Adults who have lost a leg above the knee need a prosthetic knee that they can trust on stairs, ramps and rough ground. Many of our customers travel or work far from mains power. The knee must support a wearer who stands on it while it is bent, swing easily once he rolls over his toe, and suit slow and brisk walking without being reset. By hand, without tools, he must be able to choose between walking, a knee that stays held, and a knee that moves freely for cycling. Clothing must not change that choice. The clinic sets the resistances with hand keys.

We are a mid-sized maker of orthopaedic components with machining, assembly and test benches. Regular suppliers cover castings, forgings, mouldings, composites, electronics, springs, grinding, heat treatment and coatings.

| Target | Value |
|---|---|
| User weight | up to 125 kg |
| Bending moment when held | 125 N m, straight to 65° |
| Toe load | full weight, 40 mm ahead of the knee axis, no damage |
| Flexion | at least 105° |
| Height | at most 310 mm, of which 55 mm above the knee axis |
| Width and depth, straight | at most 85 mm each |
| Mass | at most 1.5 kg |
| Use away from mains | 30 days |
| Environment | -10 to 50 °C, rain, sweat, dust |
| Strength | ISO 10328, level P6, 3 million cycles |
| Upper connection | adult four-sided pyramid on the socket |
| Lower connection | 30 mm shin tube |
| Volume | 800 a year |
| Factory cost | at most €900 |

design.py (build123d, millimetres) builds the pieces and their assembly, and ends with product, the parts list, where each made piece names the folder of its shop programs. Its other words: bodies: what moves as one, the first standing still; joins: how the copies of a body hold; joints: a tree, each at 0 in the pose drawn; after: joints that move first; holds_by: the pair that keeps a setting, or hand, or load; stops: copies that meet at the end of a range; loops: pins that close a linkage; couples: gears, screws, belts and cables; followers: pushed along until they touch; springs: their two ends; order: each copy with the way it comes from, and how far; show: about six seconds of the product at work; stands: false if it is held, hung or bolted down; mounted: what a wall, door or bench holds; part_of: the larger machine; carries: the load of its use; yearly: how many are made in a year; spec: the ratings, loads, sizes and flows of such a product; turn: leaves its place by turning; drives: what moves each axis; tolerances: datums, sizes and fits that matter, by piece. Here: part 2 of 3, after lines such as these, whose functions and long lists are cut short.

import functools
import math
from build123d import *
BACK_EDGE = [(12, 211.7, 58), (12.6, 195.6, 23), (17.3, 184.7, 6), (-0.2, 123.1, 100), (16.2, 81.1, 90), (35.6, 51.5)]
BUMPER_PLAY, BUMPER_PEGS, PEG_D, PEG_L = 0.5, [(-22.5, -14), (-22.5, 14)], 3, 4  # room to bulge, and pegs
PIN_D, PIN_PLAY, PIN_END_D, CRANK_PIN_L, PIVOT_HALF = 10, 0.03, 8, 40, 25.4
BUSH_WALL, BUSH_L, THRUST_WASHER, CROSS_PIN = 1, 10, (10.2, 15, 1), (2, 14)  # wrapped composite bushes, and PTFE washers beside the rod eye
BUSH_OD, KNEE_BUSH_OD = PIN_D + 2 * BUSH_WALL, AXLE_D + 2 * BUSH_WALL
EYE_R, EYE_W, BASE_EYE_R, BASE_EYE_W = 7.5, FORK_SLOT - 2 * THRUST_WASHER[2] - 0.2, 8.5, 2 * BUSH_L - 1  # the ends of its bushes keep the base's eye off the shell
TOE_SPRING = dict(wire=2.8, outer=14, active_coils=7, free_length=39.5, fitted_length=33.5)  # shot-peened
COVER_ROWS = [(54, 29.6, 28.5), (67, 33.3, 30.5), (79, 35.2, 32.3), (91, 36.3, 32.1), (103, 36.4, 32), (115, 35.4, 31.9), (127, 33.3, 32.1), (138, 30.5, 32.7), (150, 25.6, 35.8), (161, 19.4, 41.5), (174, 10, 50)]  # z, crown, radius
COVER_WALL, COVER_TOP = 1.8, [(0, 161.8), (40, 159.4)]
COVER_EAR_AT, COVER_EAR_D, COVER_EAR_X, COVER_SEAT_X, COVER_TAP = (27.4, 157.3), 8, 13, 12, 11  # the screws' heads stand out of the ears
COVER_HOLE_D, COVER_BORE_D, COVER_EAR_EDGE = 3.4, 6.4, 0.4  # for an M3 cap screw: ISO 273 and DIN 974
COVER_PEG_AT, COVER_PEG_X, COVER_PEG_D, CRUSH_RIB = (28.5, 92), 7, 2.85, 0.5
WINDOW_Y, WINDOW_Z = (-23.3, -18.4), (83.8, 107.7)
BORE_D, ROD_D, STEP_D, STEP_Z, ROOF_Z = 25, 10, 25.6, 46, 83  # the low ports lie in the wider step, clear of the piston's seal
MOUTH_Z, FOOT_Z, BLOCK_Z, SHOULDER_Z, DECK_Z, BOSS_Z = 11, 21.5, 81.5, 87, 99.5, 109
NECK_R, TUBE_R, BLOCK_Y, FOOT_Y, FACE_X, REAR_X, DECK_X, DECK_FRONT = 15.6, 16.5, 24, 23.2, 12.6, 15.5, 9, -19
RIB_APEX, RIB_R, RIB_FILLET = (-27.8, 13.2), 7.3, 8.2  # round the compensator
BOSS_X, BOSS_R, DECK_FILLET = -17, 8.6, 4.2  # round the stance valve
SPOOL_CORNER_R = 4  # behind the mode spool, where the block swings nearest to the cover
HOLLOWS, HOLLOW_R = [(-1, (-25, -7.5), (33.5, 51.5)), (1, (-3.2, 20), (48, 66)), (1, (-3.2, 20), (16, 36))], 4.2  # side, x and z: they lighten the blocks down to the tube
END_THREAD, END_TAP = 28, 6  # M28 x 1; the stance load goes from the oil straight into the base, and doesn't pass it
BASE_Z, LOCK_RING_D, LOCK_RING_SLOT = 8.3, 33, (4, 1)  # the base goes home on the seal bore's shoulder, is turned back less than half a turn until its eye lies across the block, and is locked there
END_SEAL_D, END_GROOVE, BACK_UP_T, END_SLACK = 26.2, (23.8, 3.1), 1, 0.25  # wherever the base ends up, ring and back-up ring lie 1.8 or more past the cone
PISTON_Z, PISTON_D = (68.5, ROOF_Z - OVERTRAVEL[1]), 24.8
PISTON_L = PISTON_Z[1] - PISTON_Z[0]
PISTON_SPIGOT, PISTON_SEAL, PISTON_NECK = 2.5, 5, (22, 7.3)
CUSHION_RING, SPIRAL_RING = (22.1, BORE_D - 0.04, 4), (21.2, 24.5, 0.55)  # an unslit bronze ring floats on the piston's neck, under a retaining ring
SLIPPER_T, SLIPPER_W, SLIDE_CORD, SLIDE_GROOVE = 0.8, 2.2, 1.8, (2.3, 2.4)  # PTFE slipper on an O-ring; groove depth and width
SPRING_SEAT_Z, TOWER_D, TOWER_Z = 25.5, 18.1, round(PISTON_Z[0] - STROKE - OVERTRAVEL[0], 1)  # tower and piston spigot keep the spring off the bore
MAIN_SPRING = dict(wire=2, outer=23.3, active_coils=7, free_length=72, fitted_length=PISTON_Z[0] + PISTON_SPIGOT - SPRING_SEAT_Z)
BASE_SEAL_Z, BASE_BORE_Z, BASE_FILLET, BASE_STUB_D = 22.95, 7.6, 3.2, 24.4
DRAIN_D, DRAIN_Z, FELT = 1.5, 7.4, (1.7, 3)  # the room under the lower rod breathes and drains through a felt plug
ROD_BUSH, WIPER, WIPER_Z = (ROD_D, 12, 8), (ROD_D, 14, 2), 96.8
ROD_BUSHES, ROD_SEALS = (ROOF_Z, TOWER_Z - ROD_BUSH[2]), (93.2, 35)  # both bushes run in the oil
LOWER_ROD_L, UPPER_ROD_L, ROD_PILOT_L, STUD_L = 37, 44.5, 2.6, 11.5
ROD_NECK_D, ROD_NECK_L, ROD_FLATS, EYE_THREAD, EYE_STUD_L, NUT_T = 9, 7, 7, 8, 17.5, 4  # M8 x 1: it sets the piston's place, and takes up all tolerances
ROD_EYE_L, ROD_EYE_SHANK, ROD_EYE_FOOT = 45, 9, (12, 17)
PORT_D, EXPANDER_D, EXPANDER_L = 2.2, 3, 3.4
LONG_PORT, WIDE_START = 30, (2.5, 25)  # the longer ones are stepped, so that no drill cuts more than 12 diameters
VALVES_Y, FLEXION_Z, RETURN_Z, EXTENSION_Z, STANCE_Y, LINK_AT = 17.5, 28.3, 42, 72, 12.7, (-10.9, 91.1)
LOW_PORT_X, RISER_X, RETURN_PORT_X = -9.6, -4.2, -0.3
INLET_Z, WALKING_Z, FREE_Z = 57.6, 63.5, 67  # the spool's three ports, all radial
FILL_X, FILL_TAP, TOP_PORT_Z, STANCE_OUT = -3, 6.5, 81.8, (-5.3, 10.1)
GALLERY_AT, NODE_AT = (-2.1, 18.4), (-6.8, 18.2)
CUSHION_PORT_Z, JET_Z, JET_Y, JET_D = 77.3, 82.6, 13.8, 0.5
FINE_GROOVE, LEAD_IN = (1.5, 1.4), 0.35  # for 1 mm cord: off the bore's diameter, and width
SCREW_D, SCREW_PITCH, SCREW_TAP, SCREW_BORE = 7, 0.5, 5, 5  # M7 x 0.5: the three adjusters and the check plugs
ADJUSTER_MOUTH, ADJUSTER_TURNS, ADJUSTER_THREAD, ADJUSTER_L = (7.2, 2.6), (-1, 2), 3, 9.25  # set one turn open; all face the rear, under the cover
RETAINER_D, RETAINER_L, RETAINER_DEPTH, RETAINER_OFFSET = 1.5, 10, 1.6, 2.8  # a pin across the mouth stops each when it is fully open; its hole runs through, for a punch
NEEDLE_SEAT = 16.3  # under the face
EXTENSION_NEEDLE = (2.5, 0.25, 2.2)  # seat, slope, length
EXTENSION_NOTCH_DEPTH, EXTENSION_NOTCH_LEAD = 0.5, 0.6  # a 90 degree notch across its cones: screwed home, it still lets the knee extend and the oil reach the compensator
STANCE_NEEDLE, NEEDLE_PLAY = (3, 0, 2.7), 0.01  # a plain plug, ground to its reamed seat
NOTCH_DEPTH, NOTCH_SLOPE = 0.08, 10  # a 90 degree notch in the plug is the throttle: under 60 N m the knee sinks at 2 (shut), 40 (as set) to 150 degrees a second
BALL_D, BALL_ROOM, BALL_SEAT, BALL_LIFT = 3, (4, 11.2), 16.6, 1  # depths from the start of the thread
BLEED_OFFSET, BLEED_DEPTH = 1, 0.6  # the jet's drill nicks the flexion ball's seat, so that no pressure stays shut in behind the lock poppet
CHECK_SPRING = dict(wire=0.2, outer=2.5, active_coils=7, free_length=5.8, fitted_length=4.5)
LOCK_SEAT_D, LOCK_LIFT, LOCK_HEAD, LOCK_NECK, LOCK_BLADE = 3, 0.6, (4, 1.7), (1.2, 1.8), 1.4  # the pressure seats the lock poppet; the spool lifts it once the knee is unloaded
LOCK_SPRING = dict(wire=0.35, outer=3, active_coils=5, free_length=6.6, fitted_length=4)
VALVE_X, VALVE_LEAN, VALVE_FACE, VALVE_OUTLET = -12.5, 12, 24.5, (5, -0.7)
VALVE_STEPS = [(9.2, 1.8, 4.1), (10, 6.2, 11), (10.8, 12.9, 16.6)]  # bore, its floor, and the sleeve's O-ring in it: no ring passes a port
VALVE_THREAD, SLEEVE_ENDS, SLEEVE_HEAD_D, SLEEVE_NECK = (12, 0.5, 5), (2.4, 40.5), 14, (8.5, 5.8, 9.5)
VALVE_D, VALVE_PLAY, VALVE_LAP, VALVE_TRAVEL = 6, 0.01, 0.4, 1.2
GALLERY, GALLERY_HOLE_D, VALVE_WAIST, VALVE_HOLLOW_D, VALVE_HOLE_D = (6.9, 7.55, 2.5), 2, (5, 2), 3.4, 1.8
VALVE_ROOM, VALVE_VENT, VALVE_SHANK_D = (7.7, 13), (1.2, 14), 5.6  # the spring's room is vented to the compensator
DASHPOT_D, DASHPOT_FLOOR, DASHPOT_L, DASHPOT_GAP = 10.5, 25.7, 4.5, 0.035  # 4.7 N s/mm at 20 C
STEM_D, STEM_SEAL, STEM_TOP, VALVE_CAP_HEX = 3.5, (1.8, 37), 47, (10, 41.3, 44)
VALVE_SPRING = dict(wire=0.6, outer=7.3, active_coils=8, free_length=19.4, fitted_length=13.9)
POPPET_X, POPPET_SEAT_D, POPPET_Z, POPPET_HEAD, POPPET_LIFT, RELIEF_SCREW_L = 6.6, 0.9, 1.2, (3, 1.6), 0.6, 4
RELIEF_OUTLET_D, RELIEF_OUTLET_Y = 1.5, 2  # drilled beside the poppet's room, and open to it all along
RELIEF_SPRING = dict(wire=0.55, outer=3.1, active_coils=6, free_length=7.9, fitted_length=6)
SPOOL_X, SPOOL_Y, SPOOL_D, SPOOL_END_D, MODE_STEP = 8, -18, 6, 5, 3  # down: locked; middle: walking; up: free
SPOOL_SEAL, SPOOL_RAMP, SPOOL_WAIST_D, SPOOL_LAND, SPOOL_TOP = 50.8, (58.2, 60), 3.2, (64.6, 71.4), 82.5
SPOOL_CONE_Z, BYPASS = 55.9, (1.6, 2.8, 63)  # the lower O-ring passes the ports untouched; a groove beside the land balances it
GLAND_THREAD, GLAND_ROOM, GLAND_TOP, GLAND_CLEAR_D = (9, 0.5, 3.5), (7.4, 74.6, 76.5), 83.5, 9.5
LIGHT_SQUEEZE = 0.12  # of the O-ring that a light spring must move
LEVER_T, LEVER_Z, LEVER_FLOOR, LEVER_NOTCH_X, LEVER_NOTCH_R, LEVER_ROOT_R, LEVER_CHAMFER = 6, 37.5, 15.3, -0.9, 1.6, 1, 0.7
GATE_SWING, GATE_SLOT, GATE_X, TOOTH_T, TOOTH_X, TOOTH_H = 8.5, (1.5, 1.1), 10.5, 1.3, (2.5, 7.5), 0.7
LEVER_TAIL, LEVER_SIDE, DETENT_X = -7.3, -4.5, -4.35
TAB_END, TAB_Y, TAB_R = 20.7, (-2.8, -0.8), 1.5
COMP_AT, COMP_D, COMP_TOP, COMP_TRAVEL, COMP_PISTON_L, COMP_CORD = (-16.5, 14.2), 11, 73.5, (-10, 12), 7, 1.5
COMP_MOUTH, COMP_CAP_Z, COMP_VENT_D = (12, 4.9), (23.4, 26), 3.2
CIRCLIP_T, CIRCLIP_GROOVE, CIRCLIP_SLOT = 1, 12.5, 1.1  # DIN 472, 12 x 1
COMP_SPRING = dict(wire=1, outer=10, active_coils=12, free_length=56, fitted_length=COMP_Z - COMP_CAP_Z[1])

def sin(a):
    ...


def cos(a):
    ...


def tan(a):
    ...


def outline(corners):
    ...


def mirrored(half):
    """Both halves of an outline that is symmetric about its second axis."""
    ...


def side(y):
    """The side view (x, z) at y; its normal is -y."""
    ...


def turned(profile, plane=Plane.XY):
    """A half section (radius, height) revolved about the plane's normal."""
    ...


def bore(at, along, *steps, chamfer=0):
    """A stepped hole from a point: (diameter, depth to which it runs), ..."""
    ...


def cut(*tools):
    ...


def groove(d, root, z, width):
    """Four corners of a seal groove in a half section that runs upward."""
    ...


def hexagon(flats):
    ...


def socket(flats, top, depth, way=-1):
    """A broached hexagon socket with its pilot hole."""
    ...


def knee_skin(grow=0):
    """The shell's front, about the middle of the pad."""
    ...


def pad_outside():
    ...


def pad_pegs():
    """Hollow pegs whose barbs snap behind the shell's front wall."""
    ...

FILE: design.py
def make_kneeling_pad():
    with BuildPart() as pad:
        add(pad_outside())
        cut(knee_skin())
        add(pad_pegs())
    return pad.part


@functools.cache
def calf(wall=0):
    """The cover's outer skin, or the face that lies a wall further in."""
    with BuildPart() as body:
        for k, (z, crown, r) in enumerate(COVER_ROWS):
            a, b = COVER_ROWS[max(k - 1, 0)], COVER_ROWS[min(k + 1, len(COVER_ROWS) - 1)]
            with BuildSketch(Plane((crown - r, 0, z), x_dir=(-1, 0, 0))):
                Circle(r - wall * math.hypot(1, (b[1] - a[1]) / (b[0] - a[0])))
        loft()
    return body.part


def before_cover():
    """All that lies in front of the shell's back edge."""
    edge = BACK_EDGE[2:-1] + [(2 * BACK_EDGE[-1][0] - BACK_EDGE[-2][0], 2 * BACK_EDGE[-1][1] - BACK_EDGE[-2][1])]
    return extrude(side(0) * outline(edge + [(-100, edge[-1][1]), (-100, edge[0][1])]), amount=70, both=True, mode=Mode.PRIVATE)


def cover_ears():
    cone = [(0, 0), (COVER_EAR_D / 2 + 0.15, 0), (COVER_EAR_D / 2, COVER_EAR_X - 6, COVER_EAR_EDGE), (0, COVER_EAR_X - 6)]
    return [turned(cone, Plane((6, s * COVER_EAR_AT[0], COVER_EAR_AT[1]), z_dir=(1, 0, 0))) for s in (-1, 1)]


@functools.cache
def cover_outside():
    with BuildPart() as body:
        add(calf())
        (x0, z0), (x1, z1) = COVER_TOP
        split(bisect_by=Plane((x0, 0, z0), z_dir=(z0 - z1, 0, x1 - x0)), keep=Keep.BOTTOM)
        add(cover_ears())
        seat, hole, r = COVER_SEAT_X - 5, COVER_HOLE_D / 2, COVER_BORE_D / 2
        for s in (-1, 1):
            cut(turned([(0, 0), (hole, 0), (hole, seat), (r, seat), (r + 0.25, seat + 12), (0, seat + 12)], Plane((5, s * COVER_EAR_AT[0], COVER_EAR_AT[1]), z_dir=(1, 0, 0))))
        with BuildSketch(Plane.YZ.offset(20)):  # window for the mode tab
            with Locations((sum(WINDOW_Y) / 2, sum(WINDOW_Z) / 2)):
                RectangleRounded(WINDOW_Y[1] - WINDOW_Y[0], WINDOW_Z[1] - WINDOW_Z[0], 1)
        extrude(amount=15, taper=-3.5, mode=Mode.SUBTRACT)
    return body.part


@functools.cache
def cover_inside():
    with BuildPart() as room:
        add(calf(COVER_WALL))
        cut(*cover_ears())
        for s in (-1, 1):
            cut(turned([(0, 0), (1.6, 0), (1.75, 14), (0, 14)], Plane((COVER_PEG_X + 2, s * COVER_PEG_AT[0], COVER_PEG_AT[1]), z_dir=(1, 0, 0))))
    return room.part


def cover_pegs():
    """They slip into their holes, where three crush ribs hold each with about 10 N."""
    r = COVER_PEG_D / 2
    with BuildPart() as peg:
        add(turned([(0, 0), (r - 0.3, 0), (r, 0.8), (r, 6.5), (0, 6.5)]))
        with PolarLocations((PEG_D + 0.06 - CRUSH_RIB) / 2, 3):
            add(turned([(0, 1), (CRUSH_RIB / 2, 2), (CRUSH_RIB / 2, 6.5), (0, 6.5)]))
    return [Plane((COVER_PEG_X, s * COVER_PEG_AT[0], COVER_PEG_AT[1]), z_dir=(1, 0, 0)) * peg.part for s in (-1, 1)]


def make_rear_cover():
    with BuildPart() as cover:
        add(cover_outside())
        cut(before_cover(), cover_inside())
        add(cover_pegs())
    return cover.part


# ================================================================ damper
UP, DOWN, LEFT, RIGHT, FRONT, REAR = (0, 0, 1), (0, 0, -1), (0, -1, 0), (0, 1, 0), (-1, 0, 0), (1, 0, 0)
NOTCH_Z = (LEVER_Z - MODE_STEP, LEVER_Z + LEVER_T + MODE_STEP)
GATES = [LEVER_Z + LEVER_T / 2 + k * MODE_STEP for k in (-1, 0, 1)]
ROD_HOLE_D, ROD_GROOVE_D, WIPER_LIP_D = ROD_D + 0.2, ROD_D + 2 * SLIDE_GROOVE[0], 12.3
VALVE_AXIS = Plane((VALVE_X, 0, ROOF_Z), x_dir=(cos(VALVE_LEAN), 0, sin(VALVE_LEAN)), z_dir=(-sin(VALVE_LEAN), 0, cos(VALVE_LEAN)))
VENT_X, _, VENT_Z = (round(v, 1) for v in VALVE_AXIS.offset(VALVE_VENT[1]).origin)
PASSAGES = {  # where its plug sits, its way and its length
    "flexion low port": ((LOW_PORT_X, -FOOT_Y, FLEXION_Z), RIGHT, FOOT_Y - 6),
    "top port": ((FILL_X, -BLOCK_Y, TOP_PORT_Z), RIGHT, BLOCK_Y - 11),
    "extension low port": ((RETURN_PORT_X, BLOCK_Y, RETURN_Z), LEFT, BLOCK_Y - 11),
    "cushion port": ((GALLERY_AT[0], BLOCK_Y, CUSHION_PORT_Z), LEFT, BLOCK_Y - 11),
    "jet port": ((GALLERY_AT[0], BLOCK_Y, JET_Z), LEFT, BLOCK_Y - JET_Y),
    "link to the stance valve": ((LINK_AT[0], BLOCK_Y, LINK_AT[1]), LEFT, BLOCK_Y - SPOOL_Y + 0.5),
    "stance valve's vent": ((VENT_X, BLOCK_Y, VENT_Z), LEFT, BLOCK_Y - 3),
    "walking port": ((-TUBE_R, SPOOL_Y, WALKING_Z), REAR, TUBE_R + SPOOL_X),
    "free port": ((REAR_X, SPOOL_Y, FREE_Z), FRONT, REAR_X - FILL_X + 0.5),
    "riser to the lock poppet": ((RISER_X, SPOOL_Y, FOOT_Z), UP, INLET_Z - FOOT_Z + 0.5),
    "way down to the extension ball": ((*NODE_AT, FOOT_Z), UP, EXTENSION_Z - FOOT_Z + 0.5),
    "riser to the link": ((LINK_AT[0], SPOOL_Y, DECK_Z), DOWN, DECK_Z - WALKING_Z + 0.5),
    "extension gallery": ((*GALLERY_AT, DECK_Z), DOWN, DECK_Z - EXTENSION_Z),
    "stance needle's outlet": ((*STANCE_OUT, DECK_Z), DOWN, DECK_Z - ROOF_Z + 1),
}
ADJUSTER_AT = {"flexion": (FACE_X, -VALVES_Y, FLEXION_Z), "extension": (FACE_X, VALVES_Y, EXTENSION_Z), "stance": (DECK_X, STANCE_Y, LINK_AT[1])}
CHECK_AT, LOCK_AT, FILL_AT, SPOOL_AT = (FACE_X, VALVES_Y, RETURN_Z), (-TUBE_R, SPOOL_Y, INLET_Z), (FILL_X, SPOOL_Y, DECK_Z), (SPOOL_X, SPOOL_Y, BLOCK_Z)
INNER_HOLES = {  # they need no plug: mouth, way, diameter and depth
    "cushion jet": ((GALLERY_AT[0], JET_Y, JET_Z), LEFT, JET_D, JET_Y - 11),
    "vent's riser": ((VENT_X, COMP_AT[1], COMP_TOP), UP, PORT_D, VENT_Z - COMP_TOP + 0.3),
    "groove beside the spool": ((SPOOL_X, SPOOL_Y + BYPASS[1], BLOCK_Z), DOWN, BYPASS[0], BLOCK_Z - BYPASS[2]),
}
SEAT_HOLES = {"flexion": (PORT_D, FACE_X - LOW_PORT_X), "extension": (EXTENSION_NEEDLE[0], FACE_X - COMP_AT[0] - 2), "stance": (STANCE_NEEDLE[0], DECK_X - LINK_AT[0] + 0.5)}  # diameter and depth
BLEED = ((FACE_X - ADJUSTER_MOUTH[1] - BALL_SEAT, -VALVES_Y, FLEXION_Z - BLEED_OFFSET), FRONT, JET_D, BLEED_DEPTH)
RETAINERS = {  # the middle of each pin, the way that it is driven, and how far its hole runs before and beyond the middle
    "flexion": ((FACE_X - RETAINER_DEPTH, -VALVES_Y - RETAINER_OFFSET, FLEXION_Z), UP, FLEXION_Z - FOOT_Z, 7),
    "extension": ((FACE_X - RETAINER_DEPTH, VALVES_Y + RETAINER_OFFSET, EXTENSION_Z), DOWN, BLOCK_Z - EXTENSION_Z, 7),
    "stance": ((DECK_X - RETAINER_DEPTH, STANCE_Y + RETAINER_OFFSET * sin(45), LINK_AT[1] + RETAINER_OFFSET * cos(45)), (0, cos(45), -sin(45)), 10, 8.5),
}


def retainer_holes():
    return [(tuple(Vector(at) - Vector(way) * before), way, RETAINER_D, before + beyond) for at, way, before, beyond in RETAINERS.values()]


def on_circle(vertices, r, x=0):
    return [v for v in vertices if abs(math.hypot(v.X - x, v.Y) - r) < 1e-4 and abs(v.Y) > 1]

def block_plan(foot):
    """The tube with the valve blocks and the compensator's rib; above the foot the left block reaches back round the spool."""
    half, (x, y) = FOOT_Y if foot else BLOCK_Y, RIB_APEX
    left = [(FACE_X, -half, 3), (FACE_X, 0)] if foot else [(SPOOL_X + 2.5, -half, 2), (REAR_X, SPOOL_Y - 2.5, SPOOL_CORNER_R), (REAR_X, 0), (FACE_X, 0)]
    with BuildSketch() as plan:
        add(outline([(-TUBE_R, -half, 1.5), *left, (FACE_X, half, 3), (x + half - y, half, 4), (x, y, RIB_R), (-TUBE_R, y + (x + TUBE_R) * tan(35), RIB_FILLET)]))
        Circle(TUBE_R)
        fillet([v for v in on_circle(plan.vertices(), TUBE_R) if v.X > 0], RIB_FILLET)
    return plan.sketch.face()


def boss_plan():
    with BuildSketch() as plan:
        with Locations((BOSS_X, 0)):
            Circle(BOSS_R)
    return plan.sketch.face()


def deck_plan(shoulder):
    """The top, cut back for the cover and for the spool's gland; at the shoulder the tube still stands out of it."""
    clear = SPOOL_X - GLAND_THREAD[0] / 2 - 0.5
    with BuildSketch() as plan:
        add(outline([(-TUBE_R, -BLOCK_Y, 1.5), (clear, -BLOCK_Y, 2), (clear, -14, DECK_FILLET), (DECK_X, -7, 6), (DECK_X, 17.5, 2), (3, BLOCK_Y, 2), (DECK_FRONT, BLOCK_Y, 3.5), (DECK_FRONT, 0), (-TUBE_R, 0)]))
        add(boss_plan())
        fillet(on_circle(plan.vertices(), BOSS_R, BOSS_X), DECK_FILLET)
        if shoulder:
            Circle(TUBE_R)
            fillet([v for v in on_circle(plan.vertices(), TUBE_R) if v.X > 0], DECK_FILLET)
    return plan.sketch.face()


def lever_notch():
    low, high = NOTCH_Z
    return outline([(LEVER_NOTCH_X, low, LEVER_NOTCH_R), (TUBE_R + 6, low, LEVER_NOTCH_R), (TUBE_R + 6, high, LEVER_NOTCH_R), (LEVER_NOTCH_X, high, LEVER_NOTCH_R)])


def gate_slot(z):
    with BuildSketch() as slot:
        with Locations((GATE_X + 5, z)):
            SlotCenterToCenter(10, GATE_SLOT[0])
    return slot.sketch.face()


def hollow(xs, zs):
    return outline([(xs[i], zs[j], HOLLOW_R) for i, j in ((0, 0), (1, 0), (1, 1), (0, 1))])


def core_depth(tap, pitch):
    return tap + 1.6 * pitch


def cone(narrow, wide, z):
    """Two corners of a seal's 30 degree lead-in that opens upward to z, in a half section that runs upward."""
    return [(narrow / 2, z - (wide - narrow) / 2 / tan(30)), (wide / 2, z)]


def mouth(seal, thread, face):
    """Lead-in, core and thread (diameter, pitch, depth) above a seal's bore, up to the face."""
    d, pitch, tap = thread
    core = face - core_depth(tap, pitch)
    return [*cone(seal, seal + 2 * LEAD_IN, core), ((d - pitch) / 2, core), ((d - pitch) / 2, face - tap), (d / 2, face - tap), (d / 2, face)]


def sealed_bore(at, way, thread, *steps, recess=None):
    """A thread (diameter, pitch, depth), its core, the seal's lead-in cone, and steps (diameter, depth) of which the first seals."""
    (d, pitch, tap), (wide, start) = thread, recess or (thread[0], 0)
    core, seal = start + core_depth(tap, pitch), steps[0][0] / 2
    profile = [(0, 0), *[(wide / 2, 0), (wide / 2, start)] * bool(recess), (d / 2, start), (d / 2, start + tap), ((d - pitch) / 2, start + tap), ((d - pitch) / 2, core), (seal + LEAD_IN, core)]
    top = core + LEAD_IN / tan(30)
    for d, depth in steps:
        profile += [(d / 2, top), (d / 2, depth)]
        top = depth
    return turned(profile + [(0, top)], Plane(at, z_dir=way))


def passage_steps(length):
    return [(EXPANDER_D, EXPANDER_L), *[WIDE_START] * (length > LONG_PORT), (PORT_D, length)]


def ball_steps(start):
    return (SCREW_BORE, start + BALL_ROOM[1]), (BALL_ROOM[0], start + BALL_SEAT)


SCREW_THREAD = (SCREW_D, SCREW_PITCH, SCREW_TAP)
VALVE_BORE = [(VALVE_OUTLET[0] / 2, VALVE_OUTLET[1]), (VALVE_OUTLET[0] / 2, VALVE_STEPS[0][1]), (VALVE_STEPS[0][0] / 2, VALVE_STEPS[0][1]),
              *(corner for (narrow, _, _), (wide, z, _) in zip(VALVE_STEPS, VALVE_STEPS[1:]) for corner in cone(narrow, wide, z)), *mouth(VALVE_STEPS[-1][0], VALVE_THREAD, VALVE_FACE)]
SPOOL_BORE = [(SPOOL_END_D / 2, GATES[2]), *cone(SPOOL_END_D, SPOOL_D, SPOOL_CONE_Z), (SPOOL_D / 2, GLAND_ROOM[1]), (GLAND_ROOM[0] / 2, GLAND_ROOM[1]), *mouth(GLAND_ROOM[0], GLAND_THREAD, BLOCK_Z)]
END_STOP_Z = SPRING_SEAT_Z + END_SLACK
END_CORE_Z = MOUTH_Z + core_depth(END_TAP, 1)
MAIN_BORE = [(END_THREAD / 2, MOUTH_Z), (END_THREAD / 2, MOUTH_Z + END_TAP), (END_THREAD / 2 - 0.5, MOUTH_Z + END_TAP), (END_THREAD / 2 - 0.5, END_CORE_Z), (END_SEAL_D / 2, END_CORE_Z + (END_THREAD - 1 - END_SEAL_D) / 2 / tan(30)),
             (END_SEAL_D / 2, END_STOP_Z), (STEP_D / 2, END_STOP_Z), (STEP_D / 2, STEP_Z), (BORE_D / 2, STEP_Z + (STEP_D - BORE_D) / 2 / tan(30)), (BORE_D / 2, ROOF_Z),
             (ROD_BUSH[1] / 2 + 0.4, ROOF_Z), (ROD_BUSH[1] / 2, ROOF_Z + 0.4), (ROD_BUSH[1] / 2, ROOF_Z + ROD_BUSH[2]),
             (ROD_HOLE_D / 2, ROOF_Z + ROD_BUSH[2]), *groove(ROD_HOLE_D, ROD_GROOVE_D, ROD_SEALS[0], SLIDE_GROOVE[1]), (ROD_HOLE_D / 2, WIPER_Z - WIPER[2] / 2 - 0.05),
             *groove(WIPER_LIP_D, WIPER[1], WIPER_Z, WIPER[2] + 0.1)[1:], (WIPER_LIP_D / 2, DECK_Z)]
CIRCLIP_Z = COMP_CAP_Z[0] - CIRCLIP_T
COMP_BORE = [(COMP_MOUTH[0] / 2, FOOT_Z), *groove(COMP_MOUTH[0], CIRCLIP_GROOVE, CIRCLIP_Z + CIRCLIP_SLOT / 2, CIRCLIP_SLOT), (COMP_MOUTH[0] / 2, FOOT_Z + COMP_MOUTH[1]),
             (COMP_D / 2 + LEAD_IN, FOOT_Z + COMP_MOUTH[1]), (COMP_D / 2, FOOT_Z + COMP_MOUTH[1] + LEAD_IN / tan(30)), (COMP_D / 2, COMP_TOP)]


@functools.cache
def make_cylinder():
    with BuildPart() as notch:
        with BuildSketch(side(-LEVER_FLOOR)):
            add(lever_notch())
        extrude(amount=15)
        fillet(notch.faces().sort_by(Axis.Y)[-1].edges(), LEVER_ROOT_R)
    with BuildPart() as cylinder:
        add(bore((0, 0, MOUTH_Z), UP, (2 * NECK_R, FOOT_Z - MOUTH_Z)))
        heights = (FOOT_Z, NOTCH_Z[0], BLOCK_Z, SHOULDER_Z, DECK_Z, BOSS_Z)
        for plan, z0, z1 in zip((block_plan(True), block_plan(False), deck_plan(True), deck_plan(False), boss_plan()), heights, heights[1:]):
            with BuildSketch(Plane.XY.offset(z0)):
                add(plan)
            extrude(amount=z1 - z0)
        split(bisect_by=VALVE_AXIS.offset(VALVE_FACE), keep=Keep.BOTTOM)
        for s, xs, zs in HOLLOWS:
            with BuildSketch(side(s * TUBE_R)):
                add(hollow(xs, zs))
            extrude(amount=10, dir=(0, s, 0), mode=Mode.SUBTRACT)
        cut(turned([(0, MOUTH_Z), *MAIN_BORE, (0, DECK_Z)]), turned([(0, FOOT_Z), *COMP_BORE, (0, COMP_TOP)], Plane((*COMP_AT, 0))))
        # Mode spool, and the notch and gate for its lever
        cut(notch.part, turned([(0, GATES[2]), *SPOOL_BORE, (0, BLOCK_Z)], Plane((SPOOL_X, SPOOL_Y, 0))), bore(SPOOL_AT, UP, (GLAND_CLEAR_D, SHOULDER_Z - BLOCK_Z)))
        with BuildSketch(side(-LEVER_FLOOR)):
            add([gate_slot(z) for z in GATES])
        extrude(amount=GATE_SLOT[1], dir=RIGHT, mode=Mode.SUBTRACT)
        # Adjusters and valves
        for name, at in ADJUSTER_AT.items():
            room = ball_steps(ADJUSTER_MOUTH[1]) if name == "flexion" else [(SCREW_BORE, NEEDLE_SEAT)]
            cut(sealed_bore(at, FRONT, SCREW_THREAD, *room, SEAT_HOLES[name], recess=ADJUSTER_MOUTH))
        cut(sealed_bore(CHECK_AT, FRONT, SCREW_THREAD, *ball_steps(0), (PORT_D, FACE_X - NODE_AT[0])))
        cut(sealed_bore(LOCK_AT, REAR, SCREW_THREAD, (SCREW_BORE, NEEDLE_SEAT), (LOCK_SEAT_D, TUBE_R + SPOOL_X)))
        cut(turned([(0, VALVE_OUTLET[1]), *VALVE_BORE, (0, VALVE_FACE)], VALVE_AXIS))
        # Passages; the free port's riser is also the way in for the oil
        cut(*(bore(at, way, *passage_steps(length)) for at, way, length in PASSAGES.values()))
        cut(*(bore(at, way, (d, depth)) for at, way, d, depth in (*INNER_HOLES.values(), BLEED, *retainer_holes())))
        cut(bore(FILL_AT, DOWN, (6, FILL_TAP), (5, core_depth(FILL_TAP, 1)), (PORT_D, DECK_Z - FREE_Z + 0.5)))
    return cylinder.part


LAND_D, BASE_THREAD_Z = END_SEAL_D - 0.06, MOUTH_Z + END_TAP - 1.5
BASE_PROFILE = [(END_THREAD / 2, BASE_Z), (END_THREAD / 2, BASE_THREAD_Z - 0.6), (LAND_D / 2, BASE_THREAD_Z + 0.6), *groove(LAND_D, END_GROOVE[0], BASE_SEAL_Z, END_GROOVE[1]), (LAND_D / 2, SPRING_SEAT_Z),
                (TOWER_D / 2, SPRING_SEAT_Z), (TOWER_D / 2, TOWER_Z - 1), (TOWER_D / 2 - 1, TOWER_Z)]
BASE_BORE = [(ROD_HOLE_D / 2, BASE_BORE_Z), *groove(ROD_HOLE_D, ROD_GROOVE_D, ROD_SEALS[1], SLIDE_GROOVE[1]), (ROD_HOLE_D / 2, ROD_BUSHES[1]), (ROD_BUSH[1] / 2, ROD_BUSHES[1]), (ROD_BUSH[1] / 2, TOWER_Z - 0.4), (ROD_BUSH[1] / 2 + 0.4, TOWER_Z)]
DRAIN = ((-BASE_STUB_D / 2, 0, DRAIN_Z), REAR, DRAIN_D, (BASE_STUB_D - ROD_D) / 2 + 2)


def base_eye():
    r = BASE_EYE_R
    return outline(mirrored([(r, -r, r), (r, BASE_Z, BASE_FILLET), (END_THREAD / 2, BASE_Z), (END_THREAD / 2, BASE_Z + 1)]))


def eye_bore(d, width, chamfer):
    return [bore((0, s * width / 2, 0), (0, -s, 0), (d, width / 2), chamfer=chamfer) for s in (-1, 1)]


def make_base():
    with BuildPart() as base:
        with BuildSketch(side(0)):
            add(base_eye())
        extrude(amount=BASE_EYE_W / 2, both=True)
        add(bore((0, 0, BASE_Z), DOWN, (BASE_STUB_D, BASE_Z + BASE_EYE_R + 1)), mode=Mode.INTERSECT)
        add(turned([(0, BASE_Z), *BASE_PROFILE, (0, TOWER_Z)]))
        cut(turned([(0, BASE_BORE_Z), *BASE_BORE, (0, TOWER_Z)]), *eye_bore(BUSH_OD, BASE_EYE_W, 0.3))
        cut(bore(*DRAIN[:2], DRAIN[2:]))
    return base.part


LOCK_RING_T = MOUTH_Z - BASE_Z


def make_lock_ring():
    with BuildPart() as nut:  # M28 x 1, slotted for a hook spanner
        with BuildSketch():
            Circle(LOCK_RING_D / 2)
            Circle(END_THREAD / 2, mode=Mode.SUBTRACT)
            with PolarLocations(LOCK_RING_D / 2 - LOCK_RING_SLOT[1] + LOCK_RING_SLOT[0] / 2, 4):
                Circle(LOCK_RING_SLOT[0] / 2, mode=Mode.SUBTRACT)
        extrude(amount=LOCK_RING_T)
    return nut.part


PISTON_GROOVE_D, SPIRAL_Z = BORE_D - 2 * SLIDE_GROOVE[0], PISTON_NECK[1] + CUSHION_RING[2] + 0.1
PISTON_PROFILE = [(TOWER_D / 2 - 0.5, 0), (TOWER_D / 2, 0.5), (TOWER_D / 2, PISTON_SPIGOT), (PISTON_D / 2, PISTON_SPIGOT), *groove(PISTON_D, PISTON_GROOVE_D, PISTON_SEAL, SLIDE_GROOVE[1]),
                  (PISTON_D / 2, PISTON_NECK[1]), (PISTON_NECK[0] / 2, PISTON_NECK[1]), *groove(PISTON_NECK[0], SPIRAL_RING[0], SPIRAL_Z + 0.35, 0.7), (PISTON_NECK[0] / 2, PISTON_L - 0.2), (PISTON_NECK[0] / 2 - 0.2, PISTON_L)]
RELIEF_SCREW_Z = POPPET_Z + POPPET_HEAD[1] + RELIEF_SPRING["fitted_length"]
POPPET_BORE = (4, PISTON_L - RELIEF_SCREW_Z + 1.5), (3.3, PISTON_L - POPPET_Z), (POPPET_SEAT_D, PISTON_L)


def make_piston():
    with BuildPart() as piston:
        add(turned([(0, 0), *PISTON_PROFILE, (0, PISTON_L)]))
        cut(*(bore((0, 0, z), (0, 0, way), (6, PISTON_L / 2), chamfer=0.4) for z, way in ((0, 1), (PISTON_L, -1))))
        cut(bore((POPPET_X, 0, PISTON_L), DOWN, *POPPET_BORE), bore((POPPET_X, RELIEF_OUTLET_Y, PISTON_L), DOWN, (RELIEF_OUTLET_D, PISTON_L - POPPET_Z)))
    return piston.part


CUSHION_PROFILE = [(CUSHION_RING[1] / 2 - 0.1, 0), (CUSHION_RING[1] / 2, 0.2), (CUSHION_RING[1] / 2, CUSHION_RING[2] - 0.2), (CUSHION_RING[1] / 2 - 0.1, CUSHION_RING[2])]


def make_cushion_ring():
    return turned([(CUSHION_RING[0] / 2, 0), *CUSHION_PROFILE, (CUSHION_RING[0] / 2, CUSHION_RING[2])])


POPPET_PROFILE = [(POPPET_SEAT_D / 2 - 0.2, -0.2), (POPPET_HEAD[0] / 2, (POPPET_HEAD[0] - POPPET_SEAT_D) / 2), (POPPET_HEAD[0] / 2, POPPET_HEAD[1]), (0.9, POPPET_HEAD[1]), (0.9, RELIEF_SCREW_Z - POPPET_Z - POPPET_LIFT)]
RELIEF_SCREW_PROFILE, RELIEF_SOCKET = [(1.6, 0), (2, 0.4), (2, RELIEF_SCREW_L - 0.4), (1.6, RELIEF_SCREW_L)], (2, RELIEF_SCREW_L, 1.8)


def make_relief_poppet():
    with BuildPart() as poppet:  # its stem guides the spring, and stops on the screw
        add(turned([(0, POPPET_PROFILE[0][1]), *POPPET_PROFILE, (0, POPPET_PROFILE[-1][1])]))
    return poppet.part


def make_relief_screw():
    with BuildPart() as screw:  # M4, with a full flat face for the spring; the upper rod's shoulder overlaps its rim
        add(turned([(0, 0), *RELIEF_SCREW_PROFILE, (0, RELIEF_SCREW_L)]))
        cut(socket(*RELIEF_SOCKET))
    return screw.part


ROD_R, PILOT_Z, NECK_Z = ROD_D / 2 - 0.015, -PISTON_L - ROD_PILOT_L, UPPER_ROD_L + ROD_NECK_L
UPPER_ROD_PROFILE = [(2.3, -PISTON_L - STUD_L), (3, 0.7 - PISTON_L - STUD_L), (3, PILOT_Z - 2.7), (2.3, PILOT_Z - 2), (2.3, PILOT_Z - 0.7), (2.985, PILOT_Z), (2.985, 0), (ROD_R, 0), (ROD_R, UPPER_ROD_L - 1.5),
                     (ROD_NECK_D / 2, UPPER_ROD_L), (ROD_NECK_D / 2, NECK_Z - 0.5), (EYE_THREAD / 2, NECK_Z), (EYE_THREAD / 2, NECK_Z + EYE_STUD_L - 0.7), (EYE_THREAD / 2 - 0.7, NECK_Z + EYE_STUD_L)]
ROD_FLATS_Z = (UPPER_ROD_L + 0.8, NECK_Z - 0.8)


def make_upper_rod():
    with BuildPart() as rod:  # M6 below a shank that centres piston and lower rod; the spanner flats lie under the seal's diameter
        add(turned([(0, UPPER_ROD_PROFILE[0][1]), *UPPER_ROD_PROFILE, (0, UPPER_ROD_PROFILE[-1][1])]))
        with BuildSketch(Plane.XY.offset(ROD_FLATS_Z[0])):
            Rectangle(2 * ROD_D, 2 * ROD_D)
            Rectangle(2 * ROD_D, ROD_FLATS, mode=Mode.SUBTRACT)
        extrude(amount=ROD_FLATS_Z[1] - ROD_FLATS_Z[0], mode=Mode.SUBTRACT)
    return rod.part


LOWER_ROD_PROFILE = [(ROD_R - 0.4, -LOWER_ROD_L), (ROD_R, 1 - LOWER_ROD_L), (ROD_R, 0)]
STUD_HOLE = (6, STUD_L + 1.5), (5, STUD_L + 3.2)
ROD_SOCKET, ROD_HOLLOW = (5, -LOWER_ROD_L, 4, 1), 18


def make_lower_rod():
    with BuildPart() as rod:
        add(turned([(0, -LOWER_ROD_L), *LOWER_ROD_PROFILE, (0, 0)]))
        cut(bore((0, 0, 0), DOWN, *STUD_HOLE), socket(*ROD_SOCKET), bore((0, 0, -LOWER_ROD_L), UP, (ROD_SOCKET[0], ROD_HOLLOW)))
    return rod.part


EYE_HOLE = (EYE_THREAD, 13), (EYE_THREAD - 1, 15)


def rod_eye_outline():
    foot, top = ROD_EYE_FOOT[0] / 2, ROD_EYE_FOOT[1] - ROD_EYE_L
    with BuildSketch() as eye:
        Circle(EYE_R)
        add(outline(mirrored([(foot, -ROD_EYE_L), (foot, top, 6), (ROD_EYE_SHANK / 2, top + 6, 6), (ROD_EYE_SHANK / 2, 0)])))
        fillet([v for v in eye.vertices() if -EYE_R < v.Y < -1], 6)
    return eye.sketch.face()


def make_rod_eye():
    with BuildPart() as eye:
        with BuildSketch(side(0)):
            add(rod_eye_outline())
        extrude(amount=EYE_W / 2, both=True)
        cut(*eye_bore(PIN_D, EYE_W, 0.3), bore((0, 0, -ROD_EYE_L), UP, *EYE_HOLE), bore((-EYE_R, 0, 0), REAR, (CROSS_PIN[0], 2 * EYE_R)))
    return eye.part


# Adjusters and plugs: z runs inward from the outer end of the thread
SCREW_LAND, SCREW_SEAL = SCREW_BORE - 0.06, 1.1  # the O-ring lies this far from the land's end
ADJUSTER_SHUT = RETAINER_DEPTH + RETAINER_D / 2 + (ADJUSTER_TURNS[1] - ADJUSTER_TURNS[0]) * SCREW_PITCH  # depths of its outer end
FLEXION_LIFT = -ADJUSTER_TURNS[0] * SCREW_PITCH
ADJUSTER_SET = ADJUSTER_SHUT - FLEXION_LIFT
BALL_DEPTH = BALL_SEAT - math.sqrt(BALL_D**2 - PORT_D**2) / 2
CHECK_SPRING_Z = BALL_DEPTH - math.sqrt(BALL_D**2 - (CHECK_SPRING["outer"] - 2 * CHECK_SPRING["wire"]) ** 2) / 2 - CHECK_SPRING["fitted_length"]
ADJUSTER_SOCKET, CHECK_SOCKET = (3, 0, 2.5, 1), (3, -1.5, 3, 1)


def screw_end(thread, length):
    """The end of an M7 thread, and the land with its O-ring."""
    return [(SCREW_D / 2, thread - 0.4), (SCREW_D / 2 - 0.4, thread), (SCREW_LAND / 2, thread), *groove(SCREW_LAND, SCREW_BORE - FINE_GROOVE[0], length - SCREW_SEAL, FINE_GROOVE[1]), (SCREW_LAND / 2, length)]


def ball_stop(root, end):
    """The pin that guides a check spring, and stops its ball."""
    return [(0.85, root), (0.85, round(end, 2))]


NEEDLE_Z = NEEDLE_SEAT - ADJUSTER_SHUT


def needle(seat, slope, length, play=0):
    """A slim cone or a plug in the seat, behind which a blunt cone shuts it without wedging."""
    r = (seat - play) / 2
    return [(seat / 2 + 0.4, ADJUSTER_L), (seat / 2 + 0.4, NEEDLE_Z - 0.4), (r, NEEDLE_Z + play / 2), (r - slope * length, NEEDLE_Z + length)]


def notch_root(z):
    """The bottom of the stance adjuster's notch."""
    return Vector(STANCE_NEEDLE[0] / 2 - NOTCH_DEPTH - (z - NEEDLE_Z) * tan(NOTCH_SLOPE), 0, z)


ADJUSTER_BODY = [(SCREW_D / 2 - 0.3, 0), (SCREW_D / 2, 0.3), *screw_end(ADJUSTER_THREAD, ADJUSTER_L)]
ADJUSTER_PROFILES = {"flexion": ADJUSTER_BODY + ball_stop(ADJUSTER_L, ADJUSTER_MOUTH[1] + BALL_DEPTH - BALL_D / 2 - ADJUSTER_SHUT),
                     "extension": ADJUSTER_BODY + needle(*EXTENSION_NEEDLE), "stance": ADJUSTER_BODY + needle(*STANCE_NEEDLE, NEEDLE_PLAY)}
NOTCH_START = NEEDLE_Z + 0.25  # clear of the blunt cone
EXTENSION_NOTCH_ROOT = [Vector(EXTENSION_NEEDLE[0] / 2 - EXTENSION_NOTCH_DEPTH, 0, NEEDLE_Z + z) for z in (-EXTENSION_NOTCH_LEAD, EXTENSION_NEEDLE[2] + 1)]
CHECK_PLUG_L, CHECK_THREAD = round(CHECK_SPRING_Z, 1), (0.8, SCREW_TAP - 1.5 * SCREW_PITCH)
CHECK_PLUG_PROFILE = [(4, CHECK_SOCKET[1]), (4.3, CHECK_SOCKET[1] + 0.3), (4.3, 0), (3.1, 0), (3.1, CHECK_THREAD[0]), (SCREW_D / 2, CHECK_THREAD[0] + 0.4), *screw_end(CHECK_THREAD[1], CHECK_PLUG_L),
                      *ball_stop(CHECK_PLUG_L, BALL_DEPTH - BALL_D / 2 - BALL_LIFT)]


def socket_screw(profile, drive):
    with BuildPart() as screw:
        add(turned([(0, profile[0][1]), *profile, (0, profile[-1][1])]))
        cut(socket(*drive))
    return screw.part


def notched_adjuster(way, start, end):
    """An adjuster with a 90 degree notch, whose bottom runs from start to end."""
    with BuildPart() as adjuster:
        add(socket_screw(ADJUSTER_PROFILES[way], ADJUSTER_SOCKET))
        with BuildSketch(Plane.XY.offset(start.Z)):
            Polygon((start.X, 0), (start.X + 1, -1), (start.X + 1, 1), align=None)
        extrude(amount=(end - start).length, dir=end - start, mode=Mode.SUBTRACT)
        cut(turned([(0, 0), (1, 1), (0, 1)], Plane(start, z_dir=REAR)))
    return adjuster.part


def make_flexion_adjuster():  # the grip of its O-ring keeps each adjuster's setting
    return socket_screw(ADJUSTER_PROFILES["flexion"], ADJUSTER_SOCKET)


def make_extension_adjuster():
    return notched_adjuster("extension", *EXTENSION_NOTCH_ROOT)


def make_stance_adjuster():
    return notched_adjuster("stance", notch_root(NOTCH_START), notch_root(NEEDLE_Z + STANCE_NEEDLE[2] + 1))


def make_check_plug():  # tight on its flange
    return socket_screw(CHECK_PLUG_PROFILE, CHECK_SOCKET)


LOCK_Z, LOCK_STEM_R = NEEDLE_SEAT - LOCK_LIFT, LOCK_SEAT_D / 2 - 0.025
LOCK_TIP = TUBE_R + SPOOL_X - SPOOL_END_D / 2 - LOCK_Z
LOCK_PROFILE = [(LOCK_HEAD[0] / 2, -LOCK_HEAD[1]), (LOCK_HEAD[0] / 2, (LOCK_SEAT_D - LOCK_HEAD[0]) / 2), (LOCK_NECK[0] / 2, (LOCK_SEAT_D - LOCK_NECK[0]) / 2), (LOCK_NECK[0] / 2, LOCK_NECK[1]),
                (LOCK_STEM_R, LOCK_NECK[1]), (LOCK_STEM_R, LOCK_TIP - 1.1), (0.4, LOCK_TIP)]


def make_lock_poppet():
    with BuildPart() as poppet:  # its stem is guided in the seat's own bore, and two flats let the oil by
        add(turned([(0, -LOCK_HEAD[1]), *LOCK_PROFILE, (0, LOCK_TIP)]))
        with BuildSketch(Plane.XY.offset(LOCK_NECK[1])):
            Rectangle(2 * LOCK_SEAT_D, 2 * LOCK_SEAT_D)
            Rectangle(2 * LOCK_SEAT_D, LOCK_BLADE, mode=Mode.SUBTRACT)
        extrude(amount=LOCK_TIP, mode=Mode.SUBTRACT)
    return poppet.part


def sealing_land(bore_d, z0, seal, z1):
    """A land with the groove for a 1 mm cord."""
    d = bore_d - 0.06
    return [(d / 2, z0), *groove(d, bore_d - FINE_GROOVE[0], seal, FINE_GROOVE[1]), (d / 2, z1)]


def thread_blank(thread, face):
    """A thread that stops short of its hole's end, and its relief under the shoulder at the face."""
    d, pitch, tap = thread
    start, root = face - tap + 1.5 * pitch, d / 2 - 0.8 * pitch
    return [(root, start), (d / 2, start + 0.8 * pitch), (d / 2, face - 1.4), (root, face - 1), (root, face)]


SLEEVE_THREAD, CAP_THREAD_SIZE = thread_blank(VALVE_THREAD, VALVE_FACE), (*VALVE_THREAD[:2], 4.4)
SLEEVE_LANDS = [(SLEEVE_ENDS[0], SLEEVE_NECK[1]), (SLEEVE_NECK[2], VALVE_VENT[1] + 1.1), (VALVE_VENT[1] + 1.1, SLEEVE_THREAD[0][1])]
SLEEVE_SEALS = [sealing_land(d, z0, seal, z1) for (d, _, seal), (z0, z1) in zip(VALVE_STEPS, SLEEVE_LANDS)]
SLEEVE_PROFILE = [*SLEEVE_SEALS[0], *((SLEEVE_NECK[0] / 2, z) for z in SLEEVE_NECK[1:]), *SLEEVE_SEALS[1], *SLEEVE_SEALS[2], *SLEEVE_THREAD, (SLEEVE_HEAD_D / 2, VALVE_FACE), (SLEEVE_HEAD_D / 2, SLEEVE_ENDS[1])]
SLEEVE_BORE = [(VALVE_D / 2, SLEEVE_ENDS[0]), *groove(VALVE_D, *GALLERY), (VALVE_D / 2, VALVE_ROOM[1]), (VALVE_ROOM[0] / 2, VALVE_ROOM[1]), (VALVE_ROOM[0] / 2, DASHPOT_FLOOR), (DASHPOT_D / 2, DASHPOT_FLOOR),
               *mouth(DASHPOT_D, CAP_THREAD_SIZE, SLEEVE_ENDS[1])]

def cross_holes(d, z, reach, ways=(REAR, RIGHT)):
    """Holes right through a turned piece: mouth, way, diameter and depth."""
    return [((-reach * x, -reach * y, z), (x, y, 0), d, 2 * reach) for x, y, _ in ways]


SLEEVE_HOLES = cross_holes(GALLERY_HOLE_D, GALLERY[1], SLEEVE_NECK[0] / 2 + 0.5) + cross_holes(*VALVE_VENT, VALVE_STEPS[1][0] / 2 + 0.5, [RIGHT])


def make_valve_sleeve():
    with BuildPart() as sleeve:  # tight on its shoulder; the bores for spool and dashpot are ground in one setting
        add(turned([*SLEEVE_PROFILE, *reversed(SLEEVE_BORE)]))
        cut(*(bore(at, way, (d, depth)) for at, way, d, depth in SLEEVE_HOLES))
    return sleeve.part


VALVE_R, DASHPOT_R, STEM_R = (VALVE_D - VALVE_PLAY) / 2, DASHPOT_D / 2 - DASHPOT_GAP, STEM_D / 2 - 0.05
VALVE_FOOT, VALVE_EDGE, DASHPOT_Z = SLEEVE_ENDS[0] + VALVE_TRAVEL, GALLERY[1] + GALLERY[2] / 2 + VALVE_LAP, DASHPOT_FLOOR + VALVE_TRAVEL
VALVE_LAND_TOP, VALVE_CAP_Z = VALVE_ROOM[1] + VALVE_TRAVEL, DASHPOT_Z + DASHPOT_L + 0.4
VALVE_PROFILE = [(VALVE_R - 0.2, VALVE_FOOT), (VALVE_R, VALVE_FOOT + 0.3), *groove(2 * VALVE_R, VALVE_WAIST[0], VALVE_EDGE + VALVE_WAIST[1] / 2, VALVE_WAIST[1]), (VALVE_R, VALVE_LAND_TOP), (VALVE_SHANK_D / 2, VALVE_LAND_TOP),
                 *groove(VALVE_SHANK_D, 2 * DASHPOT_R, DASHPOT_Z + DASHPOT_L / 2, DASHPOT_L), (VALVE_SHANK_D / 2, VALVE_CAP_Z), (STEM_R, VALVE_CAP_Z), *groove(2 * STEM_R, *STEM_SEAL, FINE_GROOVE[1]),
                 (STEM_R, STEM_TOP - 0.2), (STEM_R - 0.2, STEM_TOP)]
VALVE_HOLLOW_Z, VALVE_HOLES = VALVE_EDGE + VALVE_WAIST[1], cross_holes(VALVE_HOLE_D, VALVE_EDGE + VALVE_WAIST[1] / 2, VALVE_D / 2)


def make_stance_valve():
    with BuildPart() as valve:  # pushed down, its waist meets the gallery, and the oil leaves through its hollow
        add(turned([(0, VALVE_FOOT), *VALVE_PROFILE, (0, STEM_TOP)]))
        cut(bore((0, 0, VALVE_FOOT), UP, (VALVE_HOLLOW_D, VALVE_HOLLOW_Z - VALVE_FOOT)), *(bore(at, way, (d, depth)) for at, way, d, depth in VALVE_HOLES))
    return valve.part


CAP_THREAD, VALVE_CAP_SEAL = thread_blank(CAP_THREAD_SIZE, SLEEVE_ENDS[1]), VALVE_CAP_Z + 1.5
VALVE_CAP_PROFILE = [*sealing_land(DASHPOT_D, VALVE_CAP_Z, VALVE_CAP_SEAL, CAP_THREAD[0][1]), *CAP_THREAD, (SLEEVE_HEAD_D / 2, SLEEVE_ENDS[1]), (SLEEVE_HEAD_D / 2, VALVE_CAP_HEX[1])]


def make_valve_cap():
    with BuildPart() as cap:  # its nose is the valve's stop; its hexagon screws the whole cartridge in
        add(turned([(0, VALVE_CAP_Z), *VALVE_CAP_PROFILE, (0, VALVE_CAP_HEX[1])]))
        with BuildSketch(Plane.XY.offset(VALVE_CAP_HEX[1])):
            add(hexagon(VALVE_CAP_HEX[0]))
        extrude(amount=VALVE_CAP_HEX[2] - VALVE_CAP_HEX[1])
        cut(bore((0, 0, VALVE_CAP_Z), UP, (STEM_D, VALVE_CAP_HEX[2] - VALVE_CAP_Z), chamfer=LEAD_IN))
    return cap.part


COMP_R, COMP_SEAL, COMP_STEM = COMP_D / 2 - 0.03, 3, COMP_SPRING["fitted_length"] + COMP_TRAVEL[0]
COMP_GROOVE = (round(COMP_D - 2 * (1 - LIGHT_SQUEEZE) * COMP_CORD, 2), 2 + BACK_UP_T)  # a back-up ring on the spring's side bridges the gap, should the full pressure ever reach it
COMP_PROFILE = [(3.3, -COMP_STEM), (3.8, 0.5 - COMP_STEM), (3.8, 0), (COMP_R, 0), *groove(2 * COMP_R, COMP_GROOVE[0], COMP_SEAL, COMP_GROOVE[1]), (COMP_R, COMP_PISTON_L - 0.6), (COMP_R - 0.6, COMP_PISTON_L)]
COMP_HOLE, COMP_CAP_D, COMP_CAP_T = ((3, 6), (2.5, 8)), COMP_MOUTH[0] - 0.15, COMP_CAP_Z[1] - COMP_CAP_Z[0]


def make_compensator_piston():
    with BuildPart() as piston:  # the stem guides the spring, and stops on the cap; an M3 screw through the vent holds it in place while the damper is filled
        add(turned([(0, -COMP_STEM), *COMP_PROFILE, (0, COMP_PISTON_L)]))
        cut(bore((0, 0, -COMP_STEM), UP, *COMP_HOLE))
    return piston.part


def make_compensator_cap():
    return ring(COMP_VENT_D, COMP_CAP_D, COMP_CAP_T)


SPOOL_R, SPOOL_END_R, SPOOL_FOOT = SPOOL_D / 2 - 0.008, (SPOOL_END_D - PIN_PLAY) / 2, LEVER_Z + LEVER_T
SPOOL_PROFILE = [(1.15, SPOOL_FOOT - 5.5), (1.5, SPOOL_FOOT - 5.1), (1.5, SPOOL_FOOT - 1.4), (1.15, SPOOL_FOOT - 1), (1.15, SPOOL_FOOT), (SPOOL_END_R - 0.3, SPOOL_FOOT), (SPOOL_END_R, SPOOL_FOOT + 0.5),
                 *groove(2 * SPOOL_END_R, SPOOL_END_D - FINE_GROOVE[0], SPOOL_SEAL, FINE_GROOVE[1]), (SPOOL_END_R, SPOOL_RAMP[0]), (SPOOL_WAIST_D / 2, SPOOL_RAMP[1]), (SPOOL_WAIST_D / 2, SPOOL_LAND[0]),
                 *((SPOOL_R, z) for z in SPOOL_LAND), (SPOOL_END_R, SPOOL_LAND[1]), (SPOOL_END_R, SPOOL_TOP - 0.8), (SPOOL_END_R - 0.4, SPOOL_TOP)]
SPOOL_SOCKET = (2, SPOOL_TOP, 1.8)


def make_mode_spool():  # screwed into the lever; down, its ramp lets the lock poppet seat; up, its land leaves the free port
    return socket_screw(SPOOL_PROFILE, SPOOL_SOCKET)


GLAND_SEAT, GLAND_START = BLOCK_Z - core_depth(GLAND_THREAD[2], GLAND_THREAD[1]), BLOCK_Z - GLAND_THREAD[2] + 1.5 * GLAND_THREAD[1]
GLAND_PROFILE = [(GLAND_ROOM[0] / 2 - 0.03, GLAND_ROOM[2]), (GLAND_ROOM[0] / 2 - 0.03, GLAND_SEAT), (GLAND_THREAD[0] / 2 - 0.3, GLAND_SEAT), (GLAND_THREAD[0] / 2 - 0.3, GLAND_START - 0.3), (GLAND_THREAD[0] / 2, GLAND_START),
                 (GLAND_THREAD[0] / 2, GLAND_TOP - 0.3), (GLAND_THREAD[0] / 2 - 0.3, GLAND_TOP)]
GLAND_SOCKET = (6, GLAND_TOP, 3)


def make_spool_gland():
    with BuildPart() as gland:  # tight on its shoulder
        add(socket_screw(GLAND_PROFILE, GLAND_SOCKET))
        cut(bore((0, 0, GLAND_TOP), DOWN, (SPOOL_END_D, GLAND_TOP - GLAND_ROOM[2])))
    return gland.part


LEVER_BACK = -SPOOL_Y - LEVER_FLOOR
LEVER_RIDGE = [(TOOTH_X[1], LEVER_BACK), (0, LEVER_BACK - 0.1), (LEVER_TAIL, (LEVER_BACK + LEVER_TAIL * sin(GATE_SWING)) / cos(GATE_SWING))]  # it rocks between its two ends
LEVER_PLAN = [*LEVER_RIDGE, (LEVER_TAIL + 0.9, LEVER_SIDE, 1), (4, LEVER_SIDE, 3.2), (8, TAB_Y[0], 3.2), (TAB_END, TAB_Y[0]), (TAB_END, TAB_Y[1]), (11, TAB_Y[1], 3.2)]
TOOTH_PLAN = [(TOOTH_X[0], 0), (TOOTH_X[1], 0), LEVER_RIDGE[0], (TOOTH_X[1] - TOOTH_H, LEVER_BACK + TOOTH_H), (TOOTH_X[0], LEVER_BACK - 0.1 * (1 - TOOTH_X[0] / TOOTH_X[1]))]
DETENT = Plane(Vector(DETENT_X, LEVER_BACK - 0.08, LEVER_T / 2).rotate(Axis.Z, GATE_SWING), x_dir=UP, z_dir=Vector(RIGHT).rotate(Axis.Z, GATE_SWING))  # the plunger's nose


def make_mode_lever():
    with BuildPart() as lever:
        with BuildSketch():
            add(outline(LEVER_PLAN))
        extrude(amount=LEVER_T)
        fillet(lever.edges().filter_by(Axis.Y).group_by(Axis.X)[-1], TAB_R)
        chamfer([e for e in lever.edges().filter_by(Plane.XY) if e.bounding_box().min.Y > 1], LEVER_CHAMFER)  # clears the notch's root
        with BuildSketch(Plane.XY.offset(LEVER_T / 2)):
            add(outline(TOOTH_PLAN))
        extrude(amount=TOOTH_T / 2, both=True)
        cut(bore((0, 0, 0), UP, (3, LEVER_T)), bore(DETENT.offset(1).origin, -DETENT.z_dir, (4, 12)))
    return lever.part


def ring(inner, outer, height):
    with BuildPart() as part:
        Cylinder(outer / 2, height, align=(Align.CENTER, Align.CENTER, Align.MIN))
        Hole(inner / 2)
    return part.part


def coil(spring):
    return ring(spring["outer"] - 2 * spring["wire"], spring["outer"], spring["fitted_length"])


def make_extension_spring():
    return coil(MAIN_SPRING)


def make_check_spring():
    return coil(CHECK_SPRING)


def make_valve_spring():
    return coil(VALVE_SPRING)


def make_lock_spring():
    return coil(LOCK_SPRING)


def make_toe_spring():
    return coil(TOE_SPRING)


def make_relief_spring():
    return coil(RELIEF_SPRING)


def make_compensator_spring():
    return coil(COMP_SPRING)


# ================================================================ bought parts
def screw(d, length, head, flats):
    tip = min(0.6, 0.12 * d)
    top = head[-1][1]
    with BuildPart() as part:
        add(turned([(0, -length), (d / 2 - tip, -length), (d / 2, tip - length), *head, (0, top)]))
        with BuildSketch(Plane.XY.offset(top)):
            RegularPolygon(flats / 2, 6, major_radius=False)
        extrude(amount=-0.55 * (top or min(d, length)), mode=Mode.SUBTRACT)
    return part.part


def cap_screw(d, length, head_d, flats):
    return screw(d, length, [(d / 2, 0), (head_d / 2, 0), (head_d / 2, 0.9 * d), (head_d / 2 - 0.08 * d, d)], flats)


def set_screw(d, length):
    return screw(d, length, [(d / 2, -0.06 * d), (0.44 * d, 0)], d / 2)


def button_screw(d, length, head_d, head_l, flats):
    return screw(d, length, [(d / 2, 0), (head_d / 2, 0), (head_d / 2, 0.15 * head_l), (0.39 * head_d, 0.8 * head_l, 3), (0.2 * head_d, head_l)], flats)


def thin_nut(d, flats, height):
    with BuildPart() as nut:
        add(turned([(d / 2, 0), (flats / 2, 0), (flats / 2 + 1, 0.8), (flats / 2 + 1, height - 0.8), (flats / 2, height), (d / 2, height)]))
        with BuildSketch():
            RegularPolygon(flats / 2, 6, major_radius=False, rotation=30)
        extrude(amount=height, mode=Mode.INTERSECT)
    return nut.part


def o_ring(inner, cord):
    with BuildPart() as part:
        Torus((inner + cord) / 2, cord / 2)
    return part.part


def ball(d):
    with BuildPart() as part:
        Sphere(d / 2)
    return part.part


def dowel(d, length):
    return turned([(0, 0), (d / 2 - 0.4, 0), (d / 2, 0.8), (d / 2, length - 0.4), (d / 2 - 0.4, length), (0, length)])


def bush(d, length):
    r = d / 2 + BUSH_WALL
    return turned([(d / 2, 0), (r - 0.2, 0), (r, 0.6), (r, length - 0.6), (r - 0.2, length), (d / 2, length)])


def make_wiper():
    inner, outer, height = WIPER
    return turned([(inner / 2 + 0.4, -height / 2), (outer / 2, -height / 2), (outer / 2, height / 2), (WIPER_LIP_D / 2 - 0.2, height / 2), (inner / 2 + 0.4, height / 2 + 2), (inner / 2 - 0.1, height / 2 + 2)])


def make_expander():
    r = EXPANDER_D / 2 + 0.01  # as set: its ball has spread the sleeve into the wall
    return turned([(0, 0.6), (0.9, 0.6), (0.9, 0), (r, 0), (r, EXPANDER_L), (0, EXPANDER_L)])


def spring_pin(d, length):
    r, end = d / 2, length / 2
    with BuildPart() as pin:
        add(turned([(0.6 * r, -end), (0.8 * r, -end), (r, 0.35 - end), (r, end - 0.35), (0.8 * r, end), (0.6 * r, end)]))
        Box(d, 0.18, length, align=(Align.MIN, Align.CENTER, Align.CENTER), mode=Mode.SUBTRACT)
    return pin.part


def make_circlip():
    r, width, lug, gap, eye = CIRCLIP_GROOVE / 2, 1.7, 3.4, 3.6, 1.5
    reach, across = r - lug + eye, gap / 2 + eye
    turn = math.degrees(math.asin(across / reach))
    with BuildPart() as clip:
        with BuildSketch():
            Circle(r + width)
            with Locations((0, -0.2 * width)):
                Circle(r - 0.8 * width, mode=Mode.SUBTRACT)
            with Locations(Rot(0, 0, turn) * Pos(-gap / 4, -r)):
                Rectangle(2 * eye + gap / 2, 2 * lug)
            mirror(about=Plane.YZ)
            Circle(r, mode=Mode.INTERSECT)
            Rectangle(gap, 2 * r, align=(Align.CENTER, Align.MAX), mode=Mode.SUBTRACT)
            with Locations(*((s * across, -reach * cos(turn)) for s in (-1, 1))):
                Circle(eye / 2, mode=Mode.SUBTRACT)
        extrude(amount=CIRCLIP_T)
    return clip.part


BONDED_SEAL = (8.25, 11, 1)  # the steel ring of the M6 size
